**Hand-over after the visit to the police bomb disposal unit**

They need a six-wheeled bomb disposal robot with an arm and gripper, so that nobody has to walk up to a suspect object. Three neighbouring forces want the same machine. We plan on 12 a year.

**Getting there.** It must drive through a 650 mm clear opening under remote control, and be no longer than 1.25 m over the tyres. It goes up and down a 100 mm kerb with its load, over rubble 90 mm high and on 10° slopes, at 4 km/h on the flat. Four people lift it into a van, so aim for 90 kg ready to run.

**Working.** Payload is 5 kg. The gripper must reach 1.6 m ahead of the vehicle's middle, pick things off the floor ahead, and turn 80° to either side. Objects are up to 120 mm across. The unit's own tools fit a flange to ISO 9409-1-50-4-M6, and ours should take them. The operator wants to see ahead, behind, into the jaws and over the top of an object.

**Power and control.** Two hours at an average of 400 W. Their chargers are for 25.2 V lithium packs. Radio control to 500 m in the open, and a 50 m cable where radio must stay silent. A stop button, a remote stop or a lost link must cut the drives, and the arm must stay where it is.

**Conditions.** Outdoors in rain and mud, never under water. They repair it themselves, with hand tools and a bench, often the night before a call.

**Money.** Build cost should stay under €30,000 at these numbers.

**Our side.** We're a small special-vehicle maker. Casting, moulding, machining, sheet metal, welding, printing, gear cutting, extrusion, forging and board assembly are all to be had, in-house or from regular suppliers.

---

**Narrow enough for the door, wide enough for the arm**

The brief's hardest pair is the 650 mm opening and 5 kg held far out. I want about 35 mm a side to steer in, so the robot may be some 580 mm wide. A 13 x 5.00-6 garden-machine tyre is cheap, stocked everywhere and 330 mm high. With a 440 mm track it gives 577 mm overall.

I allow 101 kg for the robot. Of this, 7 kg is upper arm, 10 kg forearm and mast, 6 kg wrist and gripper. At full reach with 5 kg, the moments about the turret axis are 5 x 1.75 + 6 x 1.40 + 10 x 0.80 + 7 x 0.22 = 26.7 kg m. Divided by 106 kg, the centre of mass lies 250 mm out. Ahead that is safe, because the front axle is at 400 mm. Square to the side it is not: the tyres' middle is at 220 mm. A 500 mm track would only just balance on level ground, and would leave 6 mm a side in the opening.

So I keep the narrow track and add an interlock. Within 30° of straight ahead and with the hull level the arm is free, since the mass is then at most 125 mm to the side. Beyond that the shoulder must stand back and the hull must be level. Once a hinge bends more than 5°, the turret must stay within those 30° and the shoulder must not lean far forward. The interlock always assumes the full load, so nothing has to weigh it. A kerb taken askew needs more: 100 mm on a 440 mm track tilts the robot 13°, where I expect the worst permitted pose to tip. So the wheels turn only with the turret straight ahead, even at a crawl. Once the robot tilts more than 5°, the turret may only swing back to straight ahead; that leaves 8° for the tyres' give and for errors. The computer's inertial sensor gives the tilt. It rides in the forearm, so the arm's joint angles are first taken off its reading.

**Three hull sections for a kerb**

A rigid six-wheeler see-saws over a kerb edge and drops its nose. I split the hull into three, with hinges 145 mm ahead of and behind the middle axle. At 30° an end axle goes 116 mm down or 139 mm up, enough for 100 mm; 20° would give only 82 mm down. Axles 400 mm apart leave 14 mm between the tyres at 30° down. At 380 mm they would collide.

Free hinges would let the middle section pitch under the arm, so each gets a self-locking 8 kN actuator. If all 106 kg stood on one raised end axle, the hinge would need at most 1,040 N x 0.269 m = 280 N m. I rate it at 340 N m at its worst lever. Driving off the kerb sets the size: I estimate 11 kN in the actuator, against 16 kN static. Its stud bends over 7 mm, and its tap drill reaches that section: 77 N m / 330 mm³ = 233 MPa. Free-cutting stainless would have nothing left, so the studs are quenched and tempered 42CrMo4. The 11 kN holds for a level hinge, on a lever of 89 mm. When the rear axle leaves the kerb, its hinge is bent 22° up and the lever is 59 mm; the same blow would put in 11 x 89 / 59 = 16.6 kN, which is too much. That drop must be worked out before release, and if it is no softer the actuator must be stronger.

Turning on the spot sets the wheel drives, since the end tyres must scrub sideways. With equal wheel loads and a friction of 0.8, a tyre takes at most 0.8 x 1,040 / 6 x 0.165 = 23 N m before it slips. The 40:1 motors give 25 N m, and 40 at peak. Each wheel runs on two 6204 bearings in its own housing, so the gearhead carries no wheel load. The tyre's middle is only 9 mm outside the outer bearing's middle. Side drag of 139 N at 165 mm radius puts about 36 MPa into the 20 mm axle where its keyway starts.

**Pushing the arm instead of turning it**

At full reach the shoulder carries about 256 N m. A joint module with brake for that torque would take too much of the €30,000, so catalogue rod actuators do the work. Two of 3 kN push on the elbow shaft. At their shortest lever, 52 mm, they give 310 N m, without counting the help of the elbow actuator. That one, 4 kN on a lever that stays above 50 mm, gives 200 N m for a need of 164. All three lock themselves.

The wrist has to pitch 60° each way, where a rod would lose half its lever. Here I do pay for a strain wave module: 50 N m, for 5 x 9.81 x 0.575 + 6 x 9.81 x 0.225 = 41 N m. Roll is a 3.5 N m gear motor through 20:60 teeth, rated at 10 N m; 5 kg held 150 mm off the axis takes 7.4.

The turret turns on one crossed roller bearing, 22 mm high, which takes the tilting moment alone. On a 10° slope the arm pulls round with at most 26.7 x 9.81 x sin 10° = 45 N m; the worm drive gives 60. Its limiter slips at 25 x 62/17 = 91 N m, so a knock on the arm spares the teeth.

Pivoting jaws would squeeze a round object out, so each jaw rides on a parallelogram with 165 mm links and stays parallel. A Tr8 x 2 screw moves both. At 1,700 N of thrust the nearly shut jaws press with 126 N each, before friction; 5 kg at a friction of 0.5 needs 49 N. The screw alone holds without power only while its friction stays above about 0.09, and greased bronze on steel can run that low. So the grip motor has a spring brake. With no friction at all, 1,700 N would turn the screw with 1,700 x 2 / 2π = 541 N mm, which is 16 N mm at the motor's end of the 33:1 gears; the brake holds 50. It makes the motor 16 mm longer, so the slip ring and the wrist's rear wall sit that much nearer the pitch axis.

**Making twelve a year**

Patterns and moulds can't pay at this volume. The hulls' welded plates, the forearm channel and the bent covers are laser-cut 5052, which takes a tight fold and welds well. The forearm is a 3 mm channel 120 mm wide. At 164 N m its 100 mm depth sees about 11 MPa before holes, and a screwed floor closes the box. Turned and milled aluminium is 6061. Camera shells and cable covers are printed in PA12.

Where bores must line up, I cut them in one set-up. The shoulder pins sit in clevises milled from one block each, with their ears reamed together. The hinge bores are reamed through the welded hull. The front and rear sections are alike, as are the three axis boards and, but for the way their motors are turned, the six axle units.

**Wires, stops and spanners**

A 504 Wh pack sits in each end section. Heavy cores cross each hinge in an S behind the shaft, gripped at both walls, so their length hardly changes. Arm leads rise through the turret's bore in a slit rubber seal.

A watchdog feeds the stop button's two contacts. One holds the main contactor, the other the enable line. Button, remote stop, lost link or hung computer all cut the drives, while cameras and position readings stay alive.

The heavy cores go onto their studs before the middle axle units are bolted in, because those units fill the space. The wrist's idler bush is pressed into its plate before the plate meets the module, so the press force never goes through the module's bearing. For service, both hinges run 20° down and lift the middle wheels 82 mm clear. Fuses are behind the belly hatch, and the board tray drops out once it is unplugged and its two screws are out.

**Check against the brief**

- Opening 650 mm: met, 577 mm wide. Length 1.25 m: met, 1.13 m over the tyres.
- Rubble 90 mm: met, 104 mm under the belly's screw heads, which leaves 14 mm for the tyres' give.
- Kerb 100 mm with load: the wheel travel is there; the rear hinge's shock is still to be worked out, and climbing and the drop are to be tested.
- Slope 10° with load: to be tested. I estimate tipping at 13° in the worst permitted pose, on rigid tyres.
- 4 km/h: met, 75 rpm gives 4.7.
- 90 kg: missed, at an estimated 101 kg. The wheel motors alone weigh 13.7 kg. Four handles make it 25 kg a person. 11 kg must come out, enough of it from the arm that the robot tips no sooner: from the hull alone, the loaded centre of mass would move out to 26.7 / 95 = 0.28 m. Until then the robot needs a loading ramp.
- 5 kg at 1.6 m: met by the drive ratings, with 1.78 m of reach ahead while the hull is level. Floor ahead: met, with the shoulder right forward, the forearm 20° down and the hand 44° down the fingertips touch it 1.58 m out.
- 80° to either side: met, 90°, but with the shoulder back, the wheels stopped and the robot tilted no more than 5°. Reach there falls to 1.25 m, and the fingertips stop about 70 mm above the floor. That comes of the narrow track; whether it is enough at the side, the police have yet to be asked.
- Objects 120 mm: met, the jaws open to 142 mm.
- Tool flange: missed for a quick change. The roll spindle has the standard pilot diameter and holes, but with the gripper off its screw still stands 205 mm out of them. A tool needs a hollow middle, or the grip motor has to come out of the wrist first. That is the price of driving the jaws through the spindle. The screw must part behind the flange in a plug-in coupling, with its thrust bearing in the gripper; length and wrist load have to be worked out.
- Views: met, with a camera at each end, one on the wrist and a zoom camera on the mast.
- Two hours at 400 W: met, 800 of 1,008 Wh. The packs are 25.2 V nominal, but their seven cells charge to 29.4 V. We must ask whether the police's chargers give that; one that ends at 25.2 V is for six cells.
- Radio to 500 m: to be tested; the radios are sold for 800 m. Cable: an Ethernet socket is fitted, and 50 m is to be tested.
- Stops: provided in the circuit; to be tested on each robot, with the arm loaded.
- Rain and mud: to be tested. Hatches have gaskets, but the hulls are drained, not sealed.
- Hand-tool repair: met for fuses, boards, packs and axle units, with deck and arm left on.
- €30,000: not costed; the parts list must be priced before release. Catalogue actuators, stock tyres, repeated units and processes without moulds serve it.

The model that follows has neither the lighter build nor the screw coupling yet; may both follow later?

design.py (build123d, millimetres) builds the pieces and their assembly, and ends with product, the parts list, where each made piece names the folder of its shop programs. Part 1 of 5:

FILE: design.py
"""Six-wheeled bomb disposal robot: three hinged hull sections, turret, rod-actuated arm, two-jaw gripper, camera mast.

Every link has its own frame, with X forward, Y to the robot's left and Z up; a positive pitch lowers the nose.
"""
import functools
import math

from build123d import *


# ---------------------------------------------------------------- axes and pose
TYRE_D, TYRE_W, TRACK, AXLE_X = 330, 136, 440, 400
AXLE_Z = TYRE_D / 2
HINGE = (145, 250)
SHOULDER = (20, 396)
UPPER_ARM = 460
WRIST = (775, 30)  # from the elbow
MAST_X, MAST_TOP, TILT_Z = 452, 390, 85
UPPER_PITCH, FORE_PITCH, WRIST_PITCH, ROLL, JAW_ANGLE = 10, 19.5, -18, 7, 19
JAW_WIDEST = 22
# Interlock against tipping, worked out with the rated load always in the jaws, so that no load need be measured. The turret passes FREE_SLEW only with the
# shoulder as far back as in SLEWING and both hinges within 5 degrees of level; the hinges pass those 5 degrees only with the turret
# within FREE_SLEW and the shoulder at most 10 forward. No such pose tips under 13 degrees, on rigid tyres. The wheels turn only with the turret straight
# ahead, and once the robot tilts more than 5 degrees the turret may only swing back there.
FREE_SLEW, SLEWING = 30, {"shoulder": -30, "front hinge": 0, "rear hinge": 0}

# ---------------------------------------------------------------- wheel units, measured outward from the robot's middle
MOUNT_Y, MOTOR_FACE, BEARING_Y, HOUSING_END, HUB_Y, HUB_END = 100, 172, 178, 220, 238, 268
MOTOR_D, MOTOR_CIRCLE, FLANGE_CIRCLE, FLANGE_T, SPIGOT_D = 72, 60, 94, 7, 80
AXLE_D, AXLE_TAIL_D, AXLE_COLLAR = 20, 16, 12
WHEEL_BEARING, ROLL_BEARING = (20, 28.6, 47, 14), (25, 32, 47, 12)  # 6204 and 6005: bore, inner ring, outside, width
TAIL_KEY, WHEEL_KEY, GEAR_KEY = (5, 20, -15), (6, 22, 74), (5, 14, 213.5)  # DIN 6885 A: width, length, middle
COVER_T, CAP_H, RIM_D, TREAD_PITCHES = 8, 19, 180, 26

# ---------------------------------------------------------------- end sections
SHEET, THIN, BEND_R, THIN_R = 3, 2, 4, 2.5
END_HALF, CHEEK_T, AXLE_PLATE_T = 80, 8, 12
BELLY, NOSE_TOP, END_TOP, END_REAR, FACE_X, BULKHEAD_X = 118, 232, 273, 175, 452, 365
GASKET_T = 1  # squeezed by a fifth
LID_Z, LID_HALF, LID_X = END_TOP + 0.8 * GASKET_T, 98, (172, 385)
LID_SCREWS = [(x, s * (END_HALF + CHEEK_T / 2)) for x in (205, 275, 345) for s in (1, -1)]
HANDLE_X, HANDLE_Y, HANDLE_SPAN, HANDLE_H, HANDLE_D, HANDLE_R = 186, 74, 112, 44, 12, 18
FACE_ROWS, FACE_COLUMNS, FACE_TOP_ROW, CROSS_BAR = (150, 212), (-45, 0, 45), 378, (12, 20)
BATTERY, BATTERY_X, BATTERY_EARS, SKID_H, BATTERY_PLUG = (119, 152, 134), 274.5, (137, 132), 10, (14, 252)
CONTROLLER_Z, CONTROLLER_FEET, MOTOR_PLUG, FEED_PLUG = 242, 48, 18, 42
DRIVE_CAMERA_Z, DRIVE_CAMERA_FEET, DRIVE_CAMERA_L = LID_Z - 15, 22, 34
HEAVY, ENTRY, ENTRY_WINDOW, ENTRY_FEET, ENTRY_WAYS = 6.5, (72, 22, 12), (48, 14), 30, (-18, -9, 0, 9, 18)  # 10 mm2 cores, and their way across the hinges
TUB_ENTRY, WALL_ENTRY = (-30, 200), {"front": (-46, 295), "rear": (-14, 295)}  # on opposite sides of the hinge, so that their distance hardly changes
HULL_GROMMET, GROMMET_D, BUSH_HOLE = 20, 16, 12
HINGE_BASE, HINGE_TIP, HINGE_ACTUATOR_Y, STUD_SPIGOT = (66, 130), (372, 232), 125, (20, 4.5)
PLATE_PINS, PLATE_PIN_D, HINGE_CLIP_Y = (27, 49), 10, MOUNT_Y + 0.3  # the pins lie behind the stud, on the actuator's line
NOSE_BOLT, ROSETTE_T = (459, 181), 1.6

# ---------------------------------------------------------------- middle section and turret
MID_HALF, SIDE_T, MID_X, DECK_Z, DECK_T, DECK_X = 90, 10, 100, 314, 10, 116
DECK_TOP, HATCH_Z = DECK_Z + DECK_T, BELLY - 8
HATCH_SCREWS = [(x, s * (MID_HALF + SIDE_T / 2)) for x in (-86, 0, 86) for s in (1, -1)]
DECK_SCREWS = [(x, s * (MID_HALF + SIDE_T / 2)) for x in (-107, -74, 74, 107) for s in (1, -1)]
FENDER_TOP, FENDER_X, FENDER_FOOT, FENDER_HALF, FENDER_NOTCH = 350, 100, (148, 276), 238, 147
FENDER_POSTS = [(a * 80, b * 158) for a in (1, -1) for b in (1, -1)]
COVER_POSTS = [(a * 84, b * 60) for a in (1, -1) for b in (1, -1)]
V_RING_W = 8  # as fitted
POST_H, COVER_POST_H = FENDER_TOP - THIN - DECK_TOP, 22
COVER_TOP = DECK_TOP + COVER_POST_H + THIN
SWITCH_Y, SWITCH_UP, SOCKET_UP = 114, 27, 32
SIDE_GROMMET, TETHER_Z = (-56, 203), 287
HAND_HOLE, HAND_HOLE_Z, SIDE_HATCH = (128, 74), 265, (156, 90)
SIDE_HATCH_SCREWS = [(a * 70, b * 24) for a in (1, -1) for b in (1, -1)]
DRAINS, DRAIN_D, WALL_SEAL = [(a * 88, b * 83) for a in (1, -1) for b in (1, -1)], 6, 3
TRAY_X, TRAY_OFF, TRAY_Z, BOARD_OFF = 89, 6, (116, 281), 6
TRAY_SCREWS, TRAY_HOOKS = [(s * 45, 140) for s in (1, -1)], [(s * 62, 272) for s in (1, -1)]
AXIS_BOARD, POWER_BOARD, BOARD_INSET, BOARD_T = (84, 92), (150, 66), 4.5, 1.6
AXIS_PLUGS = {1: (-24, -24), 2: (0, -24), 3: (24, -24), "encoder 1": (-23, -41), "encoder 2": (1, -41), "supply": (-26, 38), "outlet": (-14, 36), "bus": (2, 39), "next": (22, 39)}
POWER_PLUGS = {"contactor": (-56, -24), "middle": (-36, -24), "arm": (-4, -24), "supply": (24, -24), "front": (48, -24), "key": (-64, -8), "stop": (-48, -8), "rear": (-27, -8), "tether": (34, -8), "axes": (60, -8)}
AXIS_BOARD_AT, POWER_BOARD_AT = [(43, 234), (-43, 234)], (0, 151)
MID_CONTROLLER_Z, CONTACTOR_AT, CONTACTOR_FEET, CONTACTOR = 214, (67, 130), (10, 38), (44, 47)  # it stands at its stud face
LINK_X, LINK_PITCH, LINK_SPAN, BUS_LINK, LINK_STUD = 35, 26, 39, (18, 3), 14  # from the wall, between the links, between their holes
FUSE_BLOCK, FUSE_BLOCK_AT, FUSE_BLOCK_FEET, BUS_X = (52, 128, 32), (-24, 130), (48, 7), (29, 44)  # depth, width, height; the plus and the minus row, from the wall
BUS_STUDS = {"rear pack": 34, "rear feed": -34, "front feed": -49, "front pack": -64, "middle feed": -80}
BLADE_WAYS = {"left board": 4, "forearm": -10, "power board": -24, "right board": -56, "charge": -74}
SLEW = (80, 165, 22, 124)  # crossed roller bearing RU124X: bore, outside, width, rollers' circle
SLEW_INNER, SLEW_OUTER, SLEW_HOLES, HUB_H, RING_SEAT = 97, 148, 10, 12, 2
RING_Z = DECK_TOP - RING_SEAT
DECK_HOLE, STOP_LAND, STOP_ANGLE, STOP_Z = 134, 114, 92, DECK_Z + 3.5
TURRET_MODULE, TURRET_TEETH, TURRET_GEAR_Z, TURRET_GEAR_W, PINION_BEARING = 2, (62, 17), 292, 14, 220
PINION_W, PINION_BORE, PINION_KEY = TURRET_GEAR_W + 2, 14, 5
MOTOR_PLATE_T, MOTOR_POSTS, PILLAR, PILLAR_SPIGOT = 8, [(-86, -20), (-32, -82), (-86, -79)], (14, 26), (8, 3)
WORM_W, WORM_CIRCLE, WORM_OFFSET, WORM_PILOT, LIMITER_H, ENCODER = 56, 46, 30, 25, 12, (22, 16)
BASE_Z, BASE_T, BASE_HALF = RING_Z + SLEW[2] + HUB_H, 12, 162
BASE_TOP = BASE_Z + BASE_T
ACTUATOR_FOOT, ACTUATOR_Y, EYE_W, LUG_T, LUG_GAP, LUG_HALF = (98, SHOULDER[1]), 121, 13, 10, 14, 22
LUG_FEET, LUG_DOWELS, LUG_DOWEL, CLEVIS_FLOOR = 8, 17, (4, 12), 5
PIN_D, SHAFT_D = 16, 20
LUG_OFF = (LUG_GAP + LUG_T) / 2
BAR_Y, BAR_W, BAR_T = ACTUATOR_Y + 2 * LUG_OFF, 44, 10
HINGE_STROKE, SHOULDER_STROKE, ELBOW_STROKE = (265, 100), (398.5, 100), (350, 200)  # pin to pin drawn in, stroke

# ---------------------------------------------------------------- upper arm and forearm
MEMBER_X, MEMBER_Z, MEMBER, MEMBER_BOLTS = -14, 235, (15, 50), 14
RISER, RISER_BLOCK_T, RISER_SCREWS = (-37, 40), 25, (12, 68)
BEAM_HALF, BEAM_TOP, BEAM_FLOOR, BEAM_TAIL, BEAM_ROOF_END = 60, 62, -38, -70, 738
BEAM_IN = BEAM_HALF - SHEET
ELBOW_PIN, BOSS_CIRCLE, BOSS_END, BOSS_SET = (85, -25), 60, 112.5, 106
ELBOW_TUBE_D, ELBOW_TUBE_WALL, SPACER_SPIGOT = 32, 5, 20
FLANK_END, NOSE_T, NOSE_R, NOSE_PLATE_SCREWS = 745, 8, 42, [(703, 42), (703, -20), (727, 42), (733, -8)]
MODULE_D, MODULE_CIRCLE, MODULE_PILOT, OUTPUT_CIRCLE, OUTPUT_PILOT = 80, 71, 60, 42, 20
RIBS, RIB_T, RIB_SCREWS, FLOOR_SCREWS, FLOOR_X = (240, 395, 655), 10, (8, 42), 49, (130, 688)
STAYS = [(283, -25), (350, -17), (384, -52), (439, -3)]
RAIL, RAIL_X, RAIL_Y, RAIL_Z, RAIL_HOLES = (190, 12, 10), 527, 42, 28, 75
CRADLE_X, CRADLE_HOLES = 336, 20
GUIDE_X, GUIDE_STAY, GUIDE_FEET = (686, 730), (703, 102), (708, 30)
RADIO_X, RADIO_Z, RADIO_FEET = 173, 25, (27, 22)
DUCT_FEET, DUCT_SOCKETS, DUCT_HOLE = 46, (-34, -12, 30), 32
FORE_BOARD_X, COMPUTER_X, COMPUTER_FEET, COMPUTER_SOCKET = 144, 302, (88, 70), (22, 35)
HOOD_TOP, HOOD_DEPTH = 78, 120
HOOD_PLAN = [(-76, -100), (66, -100), (115, -85), (115, 85), (66, 100), (-76, 100)]
HOOD_SCREWS = [(x, s * 44) for x in (-30, 42) for s in (1, -1)]
LAMP_X, PANORAMA_X, ANTENNA, ANTENNA_H = 80, -10, (-58, 63), 345
HOOD_VENTS, HOOD_VENT_SET = [(8, 48)] + [(4, 16 - 16 * k) for k in range(4)], 19
HOOD_CLAMP, HOOD_CLAMP_T, HOOD_CLAMP_SCREWS = (-2, 70, 30, 38), 5, 9
HOOD_LEADS = [(LAMP_X - 42, 0), (PANORAMA_X - 42, 24)]
MAST_D, MAST_WALL, SOCKET_H, SOCKET_DEEP, SOCKET_CIRCLE, MAST_CABLE_Z, SOCKET_PLUG_Z = 38, 3, 88, 40, 30, 215, 98
MAST_LEVER_Z, MAST_STRIP, GUIDE_RING_Y = 120, (152, 240), 24
SERVO_D, SERVO_H, HORN_H, SERVO_FEET, HORN_FEET = 34, 24, 4, 12, 9
HEAD = (62, 58, 78)
HEAD_SCREWS = [(a * 20, b * 28) for a in (1, -1) for b in (1, -1)]

# ---------------------------------------------------------------- wrist and gripper, measured from the wrist axis
WRIST_HALF, WRIST_SIDE_T, WRIST_CHEEK_T, WRIST_Z, WRIST_FRONT, FRONT_T, WRIST_REAR = 64, 8, 5, (-44, 52), 250, 10, 62
WRIST_MID = WRIST_HALF - WRIST_SIDE_T / 2
CHEEK_SCREWS, CHEEK_PLUG = [(x, z) for x in (44, 128) for z in (42, -30)], (-54, -44)
FRONT_SCREWS, ROOF_SCREWS = (43, -35), (80, 225)
PAN_SLOPE, PAN_L, PAN_SCREWS = 5, 202, (-150, -25)  # the wrist deepens toward the rear; measured from its front
PAN_FRAME, PAN_FRAME_HOLES = (22, 12), (-8, 31)  # widths at the front and along the sides
WINDOW = (208, 3, 58, 44)
ROLL_PLATE_X, ROLL_PLATE_T, ROLL_PLATE_SCREWS, ROLL_CIRCLE = 182, 8, (36, -31), 76
ROLL_MODULE, ROLL_TEETH, ROLL_GEAR_X, ROLL_GEAR_W, ROLL_BEARING_X, ROLL_MOTOR_BEARING = 1, (60, 20), 206, 12, (224, 254), 157.5
ROLL_PILOT, ROLL_MOTOR_L, ROLL_KEY, JOURNAL, STEADY_SPIGOT, SLIP_RING_CIRCLE = 56, 112, 3, (16, 10), 10, 35
SMALL_MOTOR_CIRCLE, GRIP_CIRCLE, GRIP_FACE, GRIP_MOTOR_L, LEAD = 28, 45, 200, 118, 2
ROTOR_END, ROTOR_FLATS, FORK_T, PEG_R = GRIP_FACE - GRIP_MOTOR_L - 2, 6.2, 4, 13
FLANGE_X, TOOL_CIRCLE, TOOL_PILOT = 279, 50, 31.5  # ISO 9409-1-50-4-M6
COLLAR_D, COLLAR_L, TONGUE_L, CORE_HALF, LINK_T, LINK_W, DOWEL = 84, 24, 35, 9, 5, 14, 6
LINK_Z = CORE_HALF + LINK_T + 0.5
PALM_SCREWS = [(x, s * 18) for x in (313, 329) for s in (1, -1)]
OUTER_PIVOT, INNER_PIVOT, LINK, PUSH_AT, PUSH, CROSSHEAD_PIN = (318, 40), (353, 22), 165, 82.5, 62, 15
DRIVE_PIN, DRIVE_PIN_END, PIVOT_BUSH, NUT_CIRCLE, NUT_BODY, NUT_FLANGE, NUT_BOSS = 10, 8, 8, 16, 10.2, 3.5, 2.5
NOSE_X, NOSE_SCREWS, BLOCK_L, SPINE_HALF = 478, 7, 10, 12
GUIDEWAY, GUIDEWAY_HALF, GUIDEWAY_R = (408, 472), 10, 3
FINGER_L, FINGER_FACE, PAD, FINGER_POSTS = 95, -10, (60, 3), [(-4, 15), (58, 0)]
EYE_BOX_X, EYE_BOX_Z, EYE_BOX, EYE_FOOT = 107, 133, (84, 92, 72), (22, 16)
ROOF_GROMMETS, PAN_GROMMETS = [(79, -37), (79, 37)], [(-152, -24), (-152, 24), (-168, -40), (-168, 40)]
EYE_PORTS, EYE_SCREWS, EYE_RAIL = [(-18, 17), (-18, -17)], [(38, 28), (38, -28), (-38, -28), (4, 28)], 26

OLIVE, BLACK, ANODISED = "#3b4327 paint", "#17181a paint", "#1d1e21 anodised aluminium"
AL, AL_SHEET, STAINLESS, C45 = "aluminium 6061-T6", "aluminium 5052-H32", "stainless steel 303", "steel C45"
TOUGH = "alloy steel 42CrMo4"  # bar as sold, quenched and tempered
UP, DOWN, FORWARD, BACK, LEFT, RIGHT = (Vector(v) for v in ((0, 0, 1), (0, 0, -1), (1, 0, 0), (-1, 0, 0), (0, 1, 0), (0, -1, 0)))
SIDES = (1, -1)
PITCH = {3: 0.5, 4: 0.7, 5: 0.8, 6: 1, 8: 1.25, 10: 1.5, 12: 1.75}  # ISO 261 coarse
CLEAR = {3: 3.4, 4: 4.5, 5: 5.5, 6: 6.6, 8: 9, 10: 11, 12: 12.5}  # ISO 273, but closer for M12
CLINCH_HOLE, BATTERY_NUT_HOLE = 5.4, 8.7  # for M4 and M6 self-clinching nuts
SINK = {3: 6.9, 4: 9.2, 5: 11.4, 6: 13.6, 8: 18.1, 12: 27.1}  # for ISO 10642 heads


# ================================================================ features that many pieces share
PIECES, MAKERS, HOLES, _holes = {}, {}, {}, []


def listed(name, entry):
    """Enters a piece in the parts list, and keeps the table of its holes."""
    def enter(make):
        @functools.cache
        @functools.wraps(make)
        def build():
            _holes.clear()
            part = make()
            HOLES[make.__name__] = list(_holes)
            tapped = [{"male": False, "d": h["tap"], "pitch": h["pitch"], "from": tuple(h["at"]), "to": tuple(h["at"] + h["way"] * h["depth"])} for h in _holes if "tap" in h]
            if tapped and ("bought" in entry or "threads" in entry):
                entry["threads"] = entry.get("threads", []) + tapped
            return part
        if "bought" not in entry:
            entry["folder"] = make.__name__.removeprefix("make_")
        PIECES[name], MAKERS[name] = entry, build
        return build
    return enter


def made(name, material, finish, **more):
    return listed(name, {"material": material, "finish": finish, **more})


def bought(name, sold_as, material, finish, grams, **more):
    return listed(name, {"bought": sold_as, "material": material, "finish": finish, "grams": grams, **more})


def polar(r, angle):
    return r * math.cos(math.radians(angle)), r * math.sin(math.radians(angle))


def circle_of(d, count, z, start=0):
    return [(*polar(d / 2, start + 360 * k / count), z) for k in range(count)]


def corners(length, width):
    return [(a * length / 2, b * width / 2) for a in SIDES for b in SIDES]


def board_holes(size):
    return corners(size[0] - 2 * BOARD_INSET, size[1] - 2 * BOARD_INSET)


def outline(points):
    """A face within these corners; a third number rounds the corner."""
    at, runs = [Vector(p[0], p[1]) for p in points], []
    for k, p in enumerate(points):
        a, b = (at[k - 1] - at[k]).normalized(), (at[(k + 1) % len(at)] - at[k]).normalized()
        r, half = p[2] if len(p) > 2 else 0, math.radians(a.get_angle(b)) / 2
        runs.append((at[k] + a * r / math.tan(half), at[k] + (a + b).normalized() * (r / math.sin(half) - r), at[k] + b * r / math.tan(half)) if r else (at[k],))
    edges = []
    for run, following in zip(runs, runs[1:] + runs[:1]):
        if len(run) > 1:
            edges.append(Edge.make_three_point_arc(*run))
        if (run[-1] - following[0]).length > 1e-6:
            edges.append(Edge.make_line(run[-1], following[0]))
    face = Face(Wire(edges))
    return face if face.normal_at().Z > 0 else -face


def mirrored(points):
    """The corners of one half, and those of the other half across the first axis."""
    return points + [(p[0], -p[1], *p[2:]) for p in reversed(points) if p[1]]


def inset(path, by, closed=False):
    """The corners of a path moved to its left."""
    at, out = [Vector(p[0], p[1]) for p in path], []
    for k, p in enumerate(at):
        runs = [at[j % len(at)] - at[j - 1] for j in (k, k + 1) if closed or 0 < j < len(at)]
        a, b = (UP.cross(run.normalized()) for run in (runs[0], runs[-1]))
        out.append(tuple(p + (a + b) * (by / (1 + a.dot(b))))[:2])
    return out


def bent(path, t=SHEET, r=BEND_R):
    """The section of a bent sheet whose outside follows the path, turning left."""
    ends = (0, len(path) - 1)
    outer = [(*p, 0 if k in ends else r + t) for k, p in enumerate(path)]
    inner = [(*p, 0 if k in ends else r) for k, p in enumerate(inset(path, t))]
    return outline(outer + inner[::-1])


def hood(plan, depth, edges):
    """A thin sheet top under z = 0, with skirts folded down along these edges of its plan."""
    out = THIN_R + THIN
    top = inset(plan, out, closed=True)
    add(Solid.extrude(outline(top), DOWN * THIN))
    for k in edges:
        a, b = Vector(top[k]), Vector(top[(k + 1) % len(top)])
        run = (b - a).normalized()
        across = Plane(a, x_dir=UP.cross(run), z_dir=run)
        add(Solid.extrude(across * bent([(0, 0), (-out, 0), (-out, -depth)], THIN, THIN_R), b - a))


def turned(profile, axis=Axis.Z, mode=Mode.ADD):
    """Revolves the (radius, length) corners of a half section."""
    plane = Plane.XZ if axis == Axis.Z else Plane(origin=(0, 0, 0), x_dir=LEFT, z_dir=DOWN)
    revolve(plane * outline(profile), axis, mode=mode)


def ring(bore, d, z0, z1, edge=0.5):
    """The half section of a tube, its outer edges broken."""
    return [(bore / 2, z0), (d / 2 - edge, z0), (d / 2, z0 + edge), (d / 2, z1 - edge), (d / 2 - edge, z1), (bore / 2, z1)]


def rod(d, start, way, length, mode=Mode.ADD):
    add(Solid.make_cylinder(d / 2, length, Plane(start, z_dir=way)), mode=mode)


def block(x, y, z, mode=Mode.ADD, r=0):
    """A box between these limits, its edges rounded."""
    box = Solid.make_box(x[1] - x[0], y[1] - y[0], z[1] - z[0], Plane((x[0], y[0], z[0])))
    add(box.fillet(r, box.edges()) if r else box, mode=mode)


def bore_holes(profile, spots, way, **entry):
    tool = Solid.revolve(Plane.XZ * outline(profile), 360, Axis.Z)
    add([Plane(p, z_dir=way) * tool for p in spots], mode=Mode.SUBTRACT)
    _holes.extend({"at": Vector(p), "way": way, **entry} for p in spots)


def drill(d, spots, way, depth, sink=0, blind=False, lead=0, **entry):
    """Holes from these spots; sink countersinks them, and a blind one ends in the drill's point."""
    mouth = [(sink / 2, -lead), (d / 2, (sink - d) / 2 - lead)] if sink else [(d / 2, -lead)]
    bore_holes([(0, -lead), *mouth, (d / 2, depth), (0, depth + 0.3 * d * blind)], spots, way, d=d, depth=depth, sink=sink, blind=blind, **entry)


def ream(d, spots, way, depth, blind=False):
    drill(d, spots, way, depth, blind=blind, ream=True)


def ream_led_in(d, spots, way, depth):
    """Reamed through holes with a lead-in of 0.5 at both mouths."""
    drill(d - 0.5, [Vector(p) + way * depth for p in spots], -way, 1, sink=d + 1)
    drill(d, spots, way, depth, sink=d + 1, ream=True)


def clear(m, spots, way, depth, sunk=False, lead=0):
    drill(CLEAR[m], spots, way, depth, sink=SINK[m] if sunk else 0, lead=lead)


def tap(m, spots, way, depth, blind=True, pitch=None, lead=0, sink=0):
    """Tapped holes; a blind one is drilled three pitches deeper than its thread."""
    pitch = pitch or PITCH[m]
    core = round(m - pitch + 0.01, 1)
    mouth = [(sink / 2, -lead), (m / 2, (sink - m) / 2 - lead)] if sink else [(m / 2, -lead)]
    end = [(core / 2, depth), (core / 2, depth + 3 * pitch), (0, depth + 3 * pitch + 0.3 * core)] if blind else [(0, depth)]
    bore_holes([(0, -lead), *mouth, (m / 2, depth), *end], spots, way, d=core, tap=m, pitch=pitch, depth=depth, blind=blind, sink=sink)


def pilot(spots, way, depth=10):
    """Pilot holes in plastic for 2.9 mm tapping screws."""
    drill(2.3, spots, way, depth)


def key_floor(key, d):
    return d / 2 - key[0] / 2 - 0.5


def keyway(key, d):
    """The seat of a parallel key on the +X side of a shaft along Z."""
    width, length, middle = key
    extrude(Plane((key_floor(key, d), 0, middle), x_dir=UP, z_dir=FORWARD) * slot(length, width), width, dir=FORWARD, mode=Mode.SUBTRACT)


def slot(length, width):
    return outline([(a * length / 2, b * width / 2, width / 2) for a, b in ((1, 1), (-1, 1), (-1, -1), (1, -1))])


def hub_keyway(width, d, z0, z1):
    block((0, d / 2 + width / 2 - 0.2), (-width / 2, width / 2), (z0, z1), Mode.SUBTRACT)


def gear_face(module, teeth, backlash):
    """Involute teeth of 20 degrees; the first stands on +X."""
    pitch_r = module * teeth / 2
    base, root, tip = pitch_r * math.cos(math.radians(20)), pitch_r - 1.25 * module, pitch_r + module
    involute = lambda r: math.degrees(math.tan(a := math.acos(min(base / r, 1))) - a)
    half = lambda r: 90 / teeth - math.degrees(backlash / 2 / pitch_r) + involute(pitch_r) - involute(r)
    low, edges = max(base, root), []
    for k in range(teeth):
        mid = 360 * k / teeth
        for s in SIDES:
            edges.append(Edge.make_three_point_arc(*(polar(r, mid + s * half(r)) for r in (low, pitch_r, tip))))
            if low > root:
                edges.append(Edge.make_line(polar(root, mid + s * half(low)), polar(low, mid + s * half(low))))
        edges.append(Edge.make_three_point_arc(*(polar(tip, mid + s * half(tip)) for s in (-1, 0, 1))))
        edges.append(Edge.make_three_point_arc(*(polar(root, mid + a) for a in (half(low), 180 / teeth, 360 / teeth - half(low)))))
    face = Face(Wire(edges))
    face = face.fillet_2d(0.38 * module, [v for v in face.vertices() if math.hypot(v.X, v.Y) < root + 0.01])
    return face if face.normal_at().Z > 0 else -face


TURRET_PINION = polar(TURRET_MODULE * sum(TURRET_TEETH) / 2, PINION_BEARING)
MOTOR_FACE_Z = DECK_Z - PILLAR[1] - MOTOR_PLATE_T
ROLL_MOTOR = polar(ROLL_MODULE * sum(ROLL_TEETH) / 2, ROLL_MOTOR_BEARING)
TURRET_BACKLASH, ROLL_BACKLASH = 0.15, 0.1


# ================================================================ standard parts
def make_screw(standard, m, length):
    with BuildPart() as screw:
        shank = [(0, -length), (0.4 * m, -length), (m / 2, 0.1 * m - length)]
        if standard == "ISO4762":
            r, top, key = {3: 2.75, 4: 3.5, 5: 4.25, 6: 5, 8: 6.5, 10: 8}[m], m, 0.8 * m
            turned(shank + [(m / 2, 0), (r, 0), (r, 0.9 * m), (r - 0.1 * m, m), (0, m)])
        elif standard == "ISO7380":
            r, top, key = {3: 2.85, 4: 3.8, 5: 4.75, 6: 5.25, 8: 7}[m], 0.55 * m, 0.6 * m
            turned(shank + [(m / 2, 0), (r, 0), (r, 0.22 * top, 0), (0.66 * r, top, 0.45 * m), (0, top)])
        elif standard == "ISO10642":
            top, key = 0, 0.6 * m
            turned(shank + [(m / 2, -0.62 * m), (1.12 * m, 0), (0, 0)])
        elif standard == "ISO4026":
            top, key = 0, m / 2
            turned(shank + [(m / 2, 0), (0, 0)])
        else:
            top, key = 2.4, 1.8
            turned([(0, -length), (0.3, -length), (m / 2, 2.3 - length), (m / 2, 0), (2.75, 0), (2.75, 1.4), (1.8, top), (0, top)])
        with BuildSketch(Plane.XY.offset(top)):
            RegularPolygon(key / 2, 6, major_radius=False)
        extrude(amount=-0.4 * m, mode=Mode.SUBTRACT)
    return screw.part


def hexagon(flats, bore, height):
    with BuildPart() as part:
        with BuildSketch():
            RegularPolygon(flats / 2, 6, major_radius=False)
            Circle(bore / 2, mode=Mode.SUBTRACT)
        extrude(amount=height)
    return part.part


def sleeve(bore, d, length, edge=0.5):
    with BuildPart() as part:
        turned(ring(bore, d, 0, length, edge))
    return part.part


def standard(name, sold_as, finish="stainless steel"):
    return listed(name, {"bought": sold_as, "finish": finish})


@standard("Lock nut M5", "ISO7040 M5")
def make_lock_nut():
    return hexagon(8, 5, 6.2)


@standard("Thin nut M12", "ISO4035 M12")
def make_thin_nut():
    return hexagon(18, 12, 6)


@standard("Lug dowel", "ISO2338 4x12")
def make_lug_dowel():
    return sleeve(0, *LUG_DOWEL, 0.4)


@bought("Stop pin", "hardened dowel pin 6 m6 x 24, steel, ISO 8734", "hardened steel", "ground steel", 5.3)
def make_stop_pin():
    return sleeve(0, DOWEL, 24, 0.6)


@bought("Pivot bush", "wrapped composite bush 6 x 8 x 5", "steel, bronze and ptfe", "grey steel", 0.8)
def make_pivot_bush():
    return sleeve(DOWEL + 0.04, PIVOT_BUSH + 0.03, LINK_T, 0.3)


@bought("Pinion washer", "heavy washer, 5.3 x 18 x 3", "steel", "zinc steel", 5.4)
def make_pinion_washer():
    return sleeve(5.3, 18, 3, 0.3)


@bought("Link pin", "hardened dowel pin 6 m6 x 40, martensitic stainless steel C1, ISO 8734", "hardened stainless steel", "ground steel", 8.9)
def make_link_pin():
    return sleeve(0, DOWEL, 40, 0.6)


@standard("Crosshead pin", "ISO2338 6x24")
def make_crosshead_pin():
    return sleeve(0, DOWEL, 24, 0.6)


@bought("Plate pin", "slotted spring pin ISO 8752 10 x 20, heavy duty", "spring steel", "zinc steel", 7.5)
def make_plate_pin():
    with BuildPart() as pin:
        turned(ring(PLATE_PIN_D - 4, PLATE_PIN_D + 0.04, 0, CHEEK_T + AXLE_PLATE_T, 0.8))
        block((0, PLATE_PIN_D), (-0.3, 0.3), (0, CHEEK_T + AXLE_PLATE_T), Mode.SUBTRACT)
    return pin.part


@bought("Handle rosette", "large washer ISO 7093, 6.4 x 18 x 1.6", "stainless steel", "blackened steel", 2.8)
def make_handle_rosette():
    return sleeve(6.4, 18, ROSETTE_T, 0.3)


@bought("Link nut", "serrated flange nut M8, class 8, zinc plated, DIN 6923", "steel", "zinc steel", 7.9, threads=[{"male": False, "d": 8, "pitch": PITCH[8], "from": (0, 0, 0), "to": (0, 0, 8)}])
def make_link_nut():
    with BuildPart() as nut:
        add(hexagon(13, 8, 8))
        turned(ring(8, 17.9, 0, 1.5, 0.3))
    return nut.part


@bought("Stud cap", "push-on insulating cap for an M8 nut", "rubber", "red rubber", 1.2, flexible=True)
def make_stud_cap():
    with BuildPart() as cap:
        turned([(7.3, 0), (9, 0), (9, 11, 2), (0, 11), (0, 10), (7.3, 10)])
    return cap.part


@standard("Board standoff", "STANDOFF M3x8", "zinc steel")
def make_board_standoff():
    return sleeve(3, 4.2, 8, 0.1)


@bought("Post", "aluminium spacer sleeve 5.5 x 12 x 24", "aluminium", "aluminium", 5.8)
def make_post():
    return sleeve(5.5, 12, POST_H)


@bought("Cover post", "aluminium spacer sleeve 5.5 x 12 x 22", "aluminium", "aluminium", 5.3)
def make_cover_post():
    return sleeve(5.5, 12, COVER_POST_H)


@standard("Tray standoff", "STANDOFF M4x8", "zinc steel")
def make_tray_standoff():
    return sleeve(4, 7.1, THIN + TRAY_OFF, 0.1)


@bought("Tray hook", "self-clinching keyhole standoff 6 long, for a 5.4 hole and a 2 mm panel", "stainless steel", "stainless steel", 2)
def make_tray_hook():
    neck = SHEET + TRAY_OFF
    with BuildPart() as hook:
        turned([(0, 0), (CLINCH_HOLE / 2, 0), (CLINCH_HOLE / 2, neck - 0.1), (1.8, neck - 0.1), (1.8, neck + THIN + 0.1), (CLINCH_HOLE / 2, neck + THIN + 0.1), (2, neck + THIN + 1.8), (0, neck + THIN + 1.8)])
    return hook.part


def clinch_nut(m, hole, d, height):
    with BuildPart() as nut:
        turned([(m / 2, -0.9), (hole / 2, -0.9), (hole / 2, 0), (d / 2, 0), (d / 2, height), (m / 2, height)])
    return nut.part


@standard("Clinch nut", "CLINCH M4", "zinc steel")
def make_clinch_nut():
    return clinch_nut(4, CLINCH_HOLE, 7.9, 2)


@standard("Battery nut", "CLINCH M6", "zinc steel")
def make_battery_nut():
    return clinch_nut(6, BATTERY_NUT_HOLE, 11, 4)


@bought("Hood spacer", "aluminium spacer sleeve 4.5 x 10 x 14", "aluminium", "aluminium", 2.4)
def make_hood_spacer():
    return sleeve(4.5, 10, HOOD_TOP - THIN - BEAM_TOP)


def circlip(groove, outside, t):
    with BuildPart() as clip:
        with BuildSketch():
            Circle(outside / 2)
            with Locations((outside / 2, 0)):
                RectangleRounded(4, 9, 1.5)
            Circle(groove / 2, mode=Mode.SUBTRACT)
            with Locations((outside / 2, 0)):
                Rectangle(outside / 2, 1.5, mode=Mode.SUBTRACT)
        extrude(amount=t)
    return clip.part


@bought("Pin circlip", "shaft circlip DIN 471 16 x 1, groove 15.2 x 1.1", "stainless spring steel", "stainless steel", 0.8, flexible=True)
def make_pin_circlip():
    return circlip(15.2, 19.6, 1)


@bought("Hinge circlip", "shaft circlip DIN 471 20 x 1.2, groove 19 x 1.3", "stainless spring steel", "stainless steel", 1.3, flexible=True)
def make_hinge_circlip():
    return circlip(19, 24.2, 1.2)


@bought("Spindle circlip", "shaft circlip DIN 471 25 x 1.2, groove 23.9 x 1.3", "spring steel", "blackened spring steel", 1.9, flexible=True)
def make_spindle_circlip():
    return circlip(23.9, 29.9, 1.2)


def parallel_key(key):
    with BuildPart() as part:
        extrude(Plane((0, 0, 0), x_dir=UP, z_dir=FORWARD) * slot(key[1], key[0]), key[0], dir=FORWARD)
    return part.part


@bought("Motor key", "round-ended drive key to DIN 6885 A, 5 x 5, 20 long", "steel", "steel", 3.7)
def make_motor_key():
    return parallel_key(TAIL_KEY)


@bought("Wheel key", "parallel key DIN6885 A 6 x 6 x 22, steel C45", "steel", "steel", 5.9)
def make_wheel_key():
    return parallel_key(WHEEL_KEY)


@bought("Gear key", "parallel key DIN6885 A 5 x 5 x 14, steel C45", "steel", "steel", 2.5)
def make_gear_key():
    return parallel_key(GEAR_KEY)


@standard("Wheel bearing inner ring", "BEARING 6204", "steel")
def make_wheel_bearing_inner_ring():
    return sleeve(WHEEL_BEARING[0], WHEEL_BEARING[1], WHEEL_BEARING[3], 0.1)


@standard("Wheel bearing outer ring", "BEARING 6204", "steel")
def make_wheel_bearing_outer_ring():
    return sleeve(WHEEL_BEARING[1] + 0.2, WHEEL_BEARING[2], WHEEL_BEARING[3], 0.3)


@standard("Roll bearing inner ring", "BEARING 6005", "steel")
def make_roll_bearing_inner_ring():
    return sleeve(ROLL_BEARING[0], ROLL_BEARING[1], ROLL_BEARING[3], 0.1)


@standard("Roll bearing outer ring", "BEARING 6005", "steel")
def make_roll_bearing_outer_ring():
    return sleeve(ROLL_BEARING[1] + 0.2, ROLL_BEARING[2], ROLL_BEARING[3], 0.3)


@bought("Axle seal", "rotary shaft seal 28 x 40 x 7, type A, nbr", "rubber", "black rubber", 9.9)
def make_axle_seal():
    with BuildPart() as seal:
        turned([(14, 1.5), (16, 1), (16, 5), (18.5, 5), (18.5, 0), (20, 0), (20, 7), (14.6, 7)])
    return seal.part


def grommet(hole, bore, panel, ways=(0,)):
    """A slit grommet that is laid round its leads, and grips them once it is in its hole."""
    r, rim = hole / 2, hole / 2 + 1.5
    with BuildPart() as part:
        turned([(0, -2), (rim, -2, 0.8), (rim, 0), (r, 0), (r, panel), (rim, panel), (r - 0.5, panel + 2), (0, panel + 2)])  # the cone leads it in
        drill(bore, [(0, y, -2) for y in ways], UP, panel + 4)
    return part.part


DUCT_WAYS, TWIN_WAYS, TRIPLE_WAYS = [y / 4 for y in DUCT_SOCKETS], (-3.2, 3.2), (-5.8, 0, 5.8)


@bought("Hull grommet", "slit EPDM cable grommet, hole 20, for a 4 mm lead, panel 3", "rubber", "black rubber", 2.8, flexible=True)
def make_hull_grommet():
    return grommet(HULL_GROMMET, 4, SHEET)


@bought("Duct grommet", "slit EPDM cable grommet, hole 32, for three 3.5 mm leads, panel 3", "rubber", "black rubber", 7, flexible=True)
def make_duct_grommet():
    return grommet(DUCT_HOLE, 3.5, SHEET, DUCT_WAYS)


@bought("Side grommet", "slit EPDM cable grommet, hole 20, for three 5 mm leads, panel 10", "rubber", "black rubber", 4.2, flexible=True)
def make_side_grommet():
    return grommet(HULL_GROMMET, 5, SIDE_T, TRIPLE_WAYS)


@bought("Twin side grommet", "slit EPDM cable grommet, hole 20, for two 5 mm leads, panel 10", "rubber", "black rubber", 4.5, flexible=True)
def make_twin_side_grommet():
    return grommet(HULL_GROMMET, 5, SIDE_T, TWIN_WAYS)


@bought("Cable entry", "split cable entry frame IP65, with five slit grommets and strain relief for 6.5 mm cables", "pa6 and rubber", "black plastic", 26)
def make_cable_entry():  # X points away from the wall
    width, height, depth = ENTRY
    with BuildPart() as frame:
        with BuildSketch(Plane.YZ):
            RectangleRounded(width, height, 4)
        extrude(amount=depth)
        drill(HEAVY, [(0, y, 0) for y in ENTRY_WAYS], FORWARD, depth)
        tap(4, [(0, s * ENTRY_FEET, 0) for s in SIDES], FORWARD, 8.5)
    return frame.part


def entry_screws(x, place):
    return [(x, place[0] + s * ENTRY_FEET, place[1]) for s in SIDES]


def entry_window(x, place):
    """The cut-out behind a cable entry, in a wall from x forward; the plugs pass through it."""
    extrude(Plane.YZ.offset(x) * outline([(place[0] + a * ENTRY_WINDOW[0] / 2, place[1] + b * ENTRY_WINDOW[1] / 2, 3) for a, b in ((1, 1), (-1, 1), (-1, -1), (1, -1))]), SHEET, dir=FORWARD, mode=Mode.SUBTRACT)
    clear(4, entry_screws(x, place), FORWARD, SHEET)


@bought("Cable bush", "EPDM push-in cable bush with a barb, hole 12, bore 9", "rubber", "black rubber", 0.5, flexible=True)
def make_cable_bush():
    with BuildPart() as bush:
        turned([(4.5, -7), (5.6, -7), (6.7, -4.6), (6.05, -4.6), (6.05, 0), (7.5, 0), (7.5, 2, 0.8), (4.5, 2, 0.4)])
    return bush.part


@bought("Sheet grommet", "slit EPDM cable grommet, hole 16, for a 4 mm lead, panel 2", "rubber", "black rubber", 1.6, flexible=True)
def make_sheet_grommet():
    return grommet(GROMMET_D, 4, THIN)


@bought("Motor lead grommet", "slit EPDM cable grommet, hole 16, for a 5 mm lead, panel 2", "rubber", "black rubber", 1.6, flexible=True)
def make_motor_lead_grommet():
    return grommet(GROMMET_D, 5, THIN)


# ================================================================ wheels and axle units (Z points outward)
WHEEL = "wheel 13 x 5.00-6, knobby tubeless tyre on a steel rim, keyed hub bore 20, 130 kg"
WHEEL_DRIVE = "brushless planetary gear motor 72 mm, 24 V 250 W, 40:1, 75 rpm, 25 N m, with encoder and 1 N m brake, keyed hollow output"


@bought("Tyre", WHEEL, "rubber", "#1b1b1d rubber", 1650)
def make_tyre():
    r, w = TYRE_D / 2, TYRE_W / 2
    crown = lambda z: r - 11 * (abs(z) / 60) ** 2.4
    lug = lambda z0, z1: [(crown(z0) - 12, z0), (crown(z0), z0), (crown((z0 + z1) / 2), (z0 + z1) / 2), (crown(z1), z1), (crown(z1) - 12, z1)]
    shoulder = lambda s, z0, low: [(crown(z0) - 12, s * z0), (crown(z0), s * z0), (r - 11, s * 59), (r - 20, s * (w - 1)), (low, s * (w + 0.5)), (low, s * (w - 7))]
    rows = ([lug(-11, 11), lug(18, 39), lug(-39, -18), shoulder(1, 46, r - 38), shoulder(-1, 46, r - 38)],
            [lug(4, 26), lug(-26, -4), shoulder(1, 34, r - 29), shoulder(-1, 34, r - 29)])
    with BuildPart() as tyre:
        side = [(76, 44), (76, 52), (RIM_D / 2 + 1, 52), (RIM_D / 2 + 1, 58), (114, w + 1, 45), (r - 19, w - 4, 22), (r - 10, 34, 70), (r - 6.5, 0, 200)]
        inside = [(88, 44), (114, w - 6, 36), (r - 25, w - 11, 15), (r - 16, 32, 60), (r - 13, 0, 180)]
        turned(mirrored(side) + mirrored(inside)[::-1])
        for s in SIDES:  # the rib that guards the rim
            turned([(98, s * 60), (103, s * 61), (102, s * 65), (99, s * 64)])
        pitch = 360 / TREAD_PITCHES
        knobs = [Rot(0, 0, pitch * k / 2) * Solid.revolve(Plane.XZ * outline(knob), 0.4 * pitch, Axis.Z) for k, row in enumerate(rows) for knob in row]
        add([Rot(0, 0, pitch * k) * knob for k in range(TREAD_PITCHES) for knob in knobs])
    return tyre.part


@bought("Rim", WHEEL, "steel", OLIVE, 1050)
def make_rim():
    r, hub, end = RIM_D / 2, HUB_Y - TRACK / 2, HUB_END - TRACK / 2
    with BuildPart() as rim:
        barrel = [(r, 58), (r, 52), (76, 52), (76, 38), (68, 33)]
        inside = [(66, 35, 3), (74, 40, 2), (74, 54, 4), (r - 4, 54), (r - 3, 58)]
        turned(barrel + [(a, -z) for a, z in reversed(barrel)] + [(p[0], -p[1], *p[2:]) for p in reversed(inside)] + inside)
        turned([(AXLE_D / 2 + 0.02, hub + 1), (AXLE_D / 2 + 1, hub), (24, hub), (24, hub + 5), (44, hub + 5), (56, hub - 6), (67, hub - 6), (67, hub - 3.5), (57, hub - 3.5), (45, hub + 7.5), (29, hub + 7.5, 3), (27, end), (AXLE_D / 2 + 0.02, end)])
        hub_keyway(WHEEL_KEY[0], AXLE_D, hub, end)
        rod(7, (0, 69, 34), Vector(0, -0.6, 0.8), 22)  # valve
    return rim.part


@made("Hub cap", STAINLESS, "polished stainless steel")
def make_hub_cap():
    with BuildPart() as cap:
        turned([(CLEAR[8] / 2, 0), (24.5, 0), (25, 0.5), (25, 8), (18, CAP_H), (SINK[8] / 2, CAP_H), (CLEAR[8] / 2, CAP_H - (SINK[8] - CLEAR[8]) / 2)])
    return cap.part


@bought("Wheel motor", WHEEL_DRIVE, "steel and aluminium", BLACK, 2200)
def make_wheel_motor():
    r = MOTOR_D / 2
    with BuildPart() as motor:
        turned([(0, -168), (24, -168), (25, -167), (25, -138), (r - 2, -138), (r - 2, -66), (r, -66), (r, -1), (r - 1, 0), (19.98, 0), (19.98, 3), (14.1, 3), (14.1, -26), (0, -26)])
        block((-33, -22), (-6, 6), (MOTOR_PLUG - MOTOR_FACE - 10, MOTOR_PLUG - MOTOR_FACE + 10))  # socket
        tap(5, circle_of(MOTOR_CIRCLE, 4, 0, 45), DOWN, 12)
    return motor.part


@bought("Wheel motor output", WHEEL_DRIVE, "steel", "steel", 90)
def make_wheel_motor_output():
    with BuildPart() as output:
        turned(ring(AXLE_TAIL_D + 0.02, 28, -25.9, 3))
        hub_keyway(TAIL_KEY[0], AXLE_TAIL_D, -26, 3)
    return output.part


@made("Axle housing", AL, OLIVE)
def make_axle_housing():
    face, seat, end, r = MOTOR_FACE - MOUNT_Y, BEARING_Y - MOUNT_Y, HOUSING_END - MOUNT_Y, SPIGOT_D / 2
    with BuildPart() as housing:
        outside = [(r - 0.7, -6), (r - 0.1, -5.4), (r - 0.1, 0), (53.5, 0), (54, 0.5), (54, FLANGE_T - 0.5), (53.5, FLANGE_T), (r, FLANGE_T), (r, face + 2), (36, face + 6), (36, end - 0.5), (35.5, end)]
        inside = [(24.3, end), (WHEEL_BEARING[2] / 2, end - 0.8), (WHEEL_BEARING[2] / 2, seat), (20, seat), (20, face + 0.5), (20.5, face), (MOTOR_D / 2 + 0.8, face), (MOTOR_D / 2 + 0.8, -5.5), (MOTOR_D / 2 + 1.3, -6)]
        turned(outside + inside)
        clear(6, circle_of(FLANGE_CIRCLE, 4, FLANGE_T, 45), DOWN, FLANGE_T)
        clear(5, circle_of(MOTOR_CIRCLE, 4, end, 45), DOWN, end - face)
    return housing.part


@made("Seal cover", AL, ANODISED)
def make_seal_cover():
    with BuildPart() as cover:
        turned([(20, -1.8), (23.1, -1.8), (23.45, -1.45), (23.45, 0), (35.5, 0), (36, 0.5), (36, COVER_T - 1), (35, COVER_T), (20.5, COVER_T), (20, COVER_T - 0.5)])
        clear(5, circle_of(MOTOR_CIRCLE, 4, COVER_T, 45), DOWN, COVER_T)
    return cover.part

@made("Axle", TOUGH, "zinc steel")
def make_axle():
    r, tail, b, end = AXLE_D / 2 + 0.005, AXLE_TAIL_D / 2, WHEEL_BEARING[3], HUB_END - BEARING_Y - 2
    with BuildPart() as axle:
        turned([(0, -28), (tail - 0.8, -28), (tail, -27.2), (tail, -1), (r - 0.6, -1), (r, -0.4), (r, b), (13, b), (13, b + AXLE_COLLAR), (r, b + AXLE_COLLAR), (r, end - 1), (r - 1, end), (0, end)])
        keyway(TAIL_KEY, AXLE_TAIL_D)
        keyway(WHEEL_KEY, AXLE_D)
        tap(8, [(0, 0, end)], DOWN, 17)
    return axle.part


@made("Seal sleeve", STAINLESS, "stainless steel")
def make_seal_sleeve():
    return sleeve(AXLE_D + 0.1, 28, HUB_Y - BEARING_Y - 2 * WHEEL_BEARING[3] - AXLE_COLLAR, 0.8)


# ================================================================ end sections, front and rear alike
def axle_screws(x, y):
    return [(x + a, y, AXLE_Z + b) for a, b, _ in circle_of(FLANGE_CIRCLE, 4, 0, 45)]


def stud_seat(place, t):
    """The reamed seat of an actuator stud's spigot, countersunk on the plate's right face."""
    drill(STUD_SPIGOT[0], [(place[0], -t / 2, place[1])], LEFT, t, sink=SINK[12], ream=True)


def plate_pins(y):
    """Two pins take the hinge actuator's force from the axle plate into the cheek, without a moment."""
    tip, base = (Vector(x, y, z) for x, z in (HINGE_TIP, HINGE_BASE))
    return [tip + (base - tip).normalized() * behind for behind in PLATE_PINS]


@made("Cheek", AL_SHEET, OLIVE)
def make_cheek():
    low, (hx, hz), y = BELLY - 5, HINGE, CHEEK_T / 2
    with BuildPart() as cheek:
        with BuildSketch(Plane.XZ):
            add(outline([(END_REAR - 5, low, 12), (470, low, 8), (495, 150, 8), (495, 197, 8), (445, 247, 8), (396, 247, 8), (370, END_TOP), (hx - 23, END_TOP, 22), (hx - 23, hz - 16, 14), (END_REAR - 5, 196, 20)]))
            with Locations((AXLE_X, AXLE_Z)):
                Circle(MOTOR_D / 2 + 2, mode=Mode.SUBTRACT)
        extrude(amount=y, both=True)
        ream(SHAFT_D, [(hx, y, hz)], RIGHT, CHEEK_T)
        tap(6, axle_screws(AXLE_X, y), RIGHT, CHEEK_T, blind=False)
        drill(PLATE_PIN_D, plate_pins(y), RIGHT, CHEEK_T, seat=True)
        clear(5, [(NOSE_BOLT[0], y, NOSE_BOLT[1])], RIGHT, CHEEK_T)
        tap(4, [(x, 0, END_TOP) for x, side in LID_SCREWS if side > 0], DOWN, 10)
    return cheek.part


@made("Axle plate", AL, OLIVE)
def make_axle_plate():
    y = AXLE_PLATE_T / 2
    with BuildPart() as plate:
        with BuildSketch(Plane.XZ):
            add(outline([(344, 150, 12), (362, 110, 12), (440, 110, 12), (490, 150, 8), (490, 200, 8), (468, 222, 8), (412, 222, 8), (388, 250, 8), (350, 250, 14), (311, 228, 10), (311, 204, 10), (344, 184, 12)]))
            with Locations((AXLE_X, AXLE_Z)):
                Circle(SPIGOT_D / 2 + 0.1, mode=Mode.SUBTRACT)
            add(outline([(467, 158, 5), (481, 162, 5), (481, 194, 5), (467, 210, 5)]), mode=Mode.SUBTRACT)
        extrude(amount=y, both=True)
        clear(6, axle_screws(AXLE_X, y), RIGHT, AXLE_PLATE_T)
        drill(PLATE_PIN_D, plate_pins(y), RIGHT, AXLE_PLATE_T, seat=True)
        tap(5, [(NOSE_BOLT[0], y, NOSE_BOLT[1])], RIGHT, AXLE_PLATE_T, blind=False)
        stud_seat(HINGE_TIP, AXLE_PLATE_T)
    return plate.part


@made("End tub", AL_SHEET, OLIVE)
def make_end_tub():
    with BuildPart() as tub:
        extrude(Plane.XZ * bent([(END_REAR, END_TOP), (END_REAR, BELLY), (FACE_X - 20, BELLY), (FACE_X - 2, BELLY + 18)]), END_HALF, both=True)
        entry_window(END_REAR, TUB_ENTRY)
        drill(BATTERY_NUT_HOLE, [(BATTERY_X + a, b, BELLY) for a, b in corners(*BATTERY_EARS)], UP, SHEET, seat=True)
        drill(5, [(END_REAR + 14, s * (END_HALF - 10), BELLY) for s in SIDES], UP, SHEET)  # drains
    return tub.part


@made("Bulkhead", AL_SHEET, BLACK)
def make_bulkhead():
    with BuildPart() as wall:
        block((BULKHEAD_X - SHEET, BULKHEAD_X), (-END_HALF, END_HALF), (204, END_TOP))
        clear(4, [(BULKHEAD_X, s * CONTROLLER_FEET, CONTROLLER_Z) for s in SIDES], BACK, SHEET)
        drill(BUSH_HOLE, [(BULKHEAD_X, 0, DRIVE_CAMERA_Z)], BACK, SHEET)
        clear(3, [(BULKHEAD_X, s * DRIVE_CAMERA_FEET, DRIVE_CAMERA_Z) for s in SIDES], BACK, SHEET)
    return wall.part


@made("Cross bar", AL, OLIVE)
def make_cross_bar():
    with BuildPart() as bar:
        Box(CROSS_BAR[0], 2 * END_HALF, CROSS_BAR[1])
        tap(5, [(CROSS_BAR[0] / 2, y, 0) for y in FACE_COLUMNS], BACK, CROSS_BAR[0], blind=False)
    return bar.part


@made("Face cover", AL_SHEET, OLIVE)
def make_face_cover():
    with BuildPart() as cover:
        extrude(Plane.XZ * bent([(FACE_X, FACE_ROWS[0] - 11), (FACE_X, NOSE_TOP), (BULKHEAD_X + 1, NOSE_TOP)]), END_HALF - 0.5, both=True)
        clear(5, [(FACE_X, y, z) for y in FACE_COLUMNS for z in FACE_ROWS], BACK, SHEET)
        clear(5, [(FACE_TOP_ROW, y, NOSE_TOP) for y in FACE_COLUMNS], DOWN, SHEET)
    return cover.part


@made("Lid", AL_SHEET, OLIVE)
def make_lid():
    with BuildPart() as lid:
        with BuildSketch():
            add(outline(mirrored([(LID_X[1], LID_HALF - 8, 6), (LID_X[1] - 12, LID_HALF, 6), (LID_X[0], LID_HALF, 6)])))
        extrude(amount=SHEET)
        clear(4, [(x, y, SHEET) for x, y in LID_SCREWS], DOWN, SHEET)
        clear(5, [(HANDLE_X + k * HANDLE_SPAN, s * HANDLE_Y, SHEET) for k in (0, 1) for s in SIDES], DOWN, SHEET)
    return lid.part


@made("Lid gasket", "rubber EPDM", "black rubber")
def make_lid_gasket():  # sheds rain from the battery; the hulls are drained, not sealed
    with BuildPart() as gasket:
        with BuildSketch():
            add(outline(mirrored([(BULKHEAD_X + 1, END_HALF + CHEEK_T + 2, 3), (LID_X[0] + 1, END_HALF + CHEEK_T + 2, 3)])))
            add(outline(mirrored([(BULKHEAD_X - 6, END_HALF - 0.5, 2), (END_REAR + 4, END_HALF - 0.5, 2)])), mode=Mode.SUBTRACT)
        extrude(amount=GASKET_T)
        clear(4, [(x, y, 0) for x, y in LID_SCREWS], UP, GASKET_T)
    return gasket.part


@made("Handle", "mild steel S235", BLACK)
def make_handle():
    top = HANDLE_H - HANDLE_D / 2
    with BuildPart() as handle:
        with BuildLine(Plane.XZ):
            FilletPolyline((0, 0), (0, top), (HANDLE_SPAN, top), (HANDLE_SPAN, 0), radius=HANDLE_R)
        with BuildSketch():
            Circle(HANDLE_D / 2)
        sweep()
        tap(5, [(0, 0, 0), (HANDLE_SPAN, 0, 0)], UP, 9)
    return handle.part


@made("Driving camera shell", "PA12", OLIVE)
def make_driving_camera_shell():  # screwed to the bulkhead, so that the lid lifts off free
    with BuildPart() as shell:
        with BuildSketch():
            add(outline(mirrored([(DRIVE_CAMERA_L + 3, 32, 3), (0, 32, 1)])))
        extrude(amount=14, both=True)
        rod(19.2, (0, 0, 0), FORWARD, DRIVE_CAMERA_L, Mode.SUBTRACT)
        rod(9, (0, 0, 0), FORWARD, DRIVE_CAMERA_L + 3, Mode.SUBTRACT)
        for s in SIDES:  # seams beside the lens panel
            block((DRIVE_CAMERA_L + 2, DRIVE_CAMERA_L + 3), sorted((s * 19, s * 20.5)), (-14, 14), Mode.SUBTRACT)
        pilot([(0, s * DRIVE_CAMERA_FEET, 0) for s in SIDES], FORWARD)
    return shell.part


@bought("Bullet camera", "bullet camera 19 mm, 1080p, 12 V 1 W, wide-angle lens", "aluminium and glass", "gloss black plastic", 22)
def make_bullet_camera():
    with BuildPart() as camera:
        turned([(0, -28), (9.5, -28), (9.5, 0), (4.2, 0), (4.2, 2, 1.5), (0, 2.5)])
    return camera.part


@bought("Battery", "lithium-ion battery pack 25.2 V 20 Ah, 504 Wh, 7S4P of 21700 cells, with BMS protection, remote on input, thermistor, 60 A fuse and keyed, polarised XT90 plug", "lithium cells in ABS", "#20242c plastic", 3200)
def make_battery():  # its 28 cells take 90 x 144 x 90 of the case; it lifts out by its handle, and the controller's leads run under it
    (length, width, height), (plug_y, plug_z), ear = BATTERY, BATTERY_PLUG, BATTERY_EARS[0] / 2 + 8
    top, plug_z = SKID_H + height, plug_z - BELLY - SHEET
    with BuildPart() as pack:
        block((-length / 2, length / 2), (-width / 2, width / 2), (SKID_H, top), r=4)
        for s in SIDES:
            block((-length / 2 + 4, length / 2 - 4), sorted((s * 58, s * 72)), (0, SKID_H))
            block((-ear, ear), sorted((s * 58, s * 74)), (0, 4))
            block(sorted((s * 10, s * 34)), (-45, 45), (top - 18, top), Mode.SUBTRACT)  # finger wells
        block((-10, 10), (-45, 45), (top - 18, top - 6), Mode.SUBTRACT)
        block((-length / 2 - 23, -length / 2 + 1), (plug_y, plug_y + 32), (plug_z - 12, plug_z + 12))  # keyed plug, drawn out sideways
        clear(6, [(a, b, 4) for a, b in corners(*BATTERY_EARS)], DOWN, 4)
    return pack.part


@bought("Wheel controller", "two-channel brushless motor controller 24 V, 2 x 25 A, CAN, with safe torque off input, brake outputs and encoder inputs", "aluminium", "#9a2a22 paint", 240)
def make_wheel_controller():
    with BuildPart() as case:
        block((0, 22), (-55, 55), (-36, 8), r=1.5)
        for s in SIDES:  # keyed plugs: motors inside, supply and data outside
            for y in (MOTOR_PLUG, FEED_PLUG):
                block((4, 18), (s * y - 10, s * y + 10), (-48, -35))
        tap(4, [(0, s * CONTROLLER_FEET, 0) for s in SIDES], FORWARD, 9)
    return case.part


# ================================================================ hinges and rod actuators (Z from pin to pin, pins along Y)
def flanged_bush(bore):
    r = bore / 2
    with BuildPart() as bush:
        turned([(r + 0.03, -9.4), (r + 0.4, -9.8), (r + 1.6, -9.8), (r + 2.03, -9), (r + 2.03, 0), (r + 6, 0), (r + 6, 1.5), (r + 0.4, 1.5), (r + 0.03, 1.1)])
    return bush.part


@made("Hinge shaft", STAINLESS, "stainless steel")
def make_hinge_shaft():  # held by circlips, which the actuator's motor swings past
    r, groove, end = SHAFT_D / 2 - 0.02, HINGE_CLIP_Y, HINGE_CLIP_Y + 2.9
    with BuildPart() as shaft:
        turned(mirrored([(0, end), (r - 0.6, end), (r, end - 0.6), (r, groove + 1.3), (9.5, groove + 1.3), (9.5, groove), (r, groove)]))
    return shaft.part


@made("Shaft bush", "phosphor bronze", "bronze")
def make_shaft_bush():
    return flanged_bush(SHAFT_D)


@made("Shaft cap", AL, OLIVE)
def make_shaft_cap():
    with BuildPart() as cap:
        turned([(CLEAR[8] / 2, 0), (17.5, 0), (18, 0.5), (18, 6), (16, 8), (SINK[8] / 2, 8), (CLEAR[8] / 2, 8 - (SINK[8] - CLEAR[8]) / 2)])
    return cap.part


@made("Actuator stud", TOUGH, "zinc steel")
def make_actuator_stud():  # its spigot takes the shear; the M12 screw holds its foot shut on a bare seat
    base, r, (spigot, deep) = HINGE_ACTUATOR_Y - MOUNT_Y - LUG_GAP / 2, PIN_D / 2 - 0.02, STUD_SPIGOT
    groove, seat = base + LUG_GAP, spigot / 2 - 0.02
    with BuildPart() as stud:
        foot = [(0, -deep), (seat - 0.4, -deep), (seat, 0.4 - deep), (seat, 0), (17.5, 0), (18, 0.5), (18, base - 7), (11, base), (r, base)]
        turned(foot + [(r, groove), (7.6, groove), (7.6, groove + 1.1), (r, groove + 1.1), (r, groove + 3), (r - 0.8, groove + 3.8), (0, groove + 3.8)])
        tap(12, [(0, 0, -deep)], UP, 17.5, sink=17)  # room for the screw's cone
    return stud.part


def eye(bore, neck, wall=6):
    """An actuator's flat eye at the origin, with its neck along Z."""
    r = bore / 2 + wall
    extrude(Plane.XZ * outline([(-r, -math.copysign(r, neck), r), (r, -math.copysign(r, neck), r), (r, neck), (-r, neck)]), EYE_W / 2, both=True)
    rod(bore + 0.1, (0, -EYE_W, 0), LEFT, 2 * EYE_W, Mode.SUBTRACT)


def actuator_tube(d, start, end, stroke, rod_d=18):
    """The cover tube, with the room in which the nut travels."""
    r = rod_d / 2 + 0.1
    turned([(0, start), (d / 2, start), (d / 2, end - 12), (d / 2 - 2, end - 12), (d / 2 - 2, end), (r, end), (r, end - 12), (r + 3, end - 12), (r + 3, end - 24 - stroke), (0, end - 24 - stroke)])
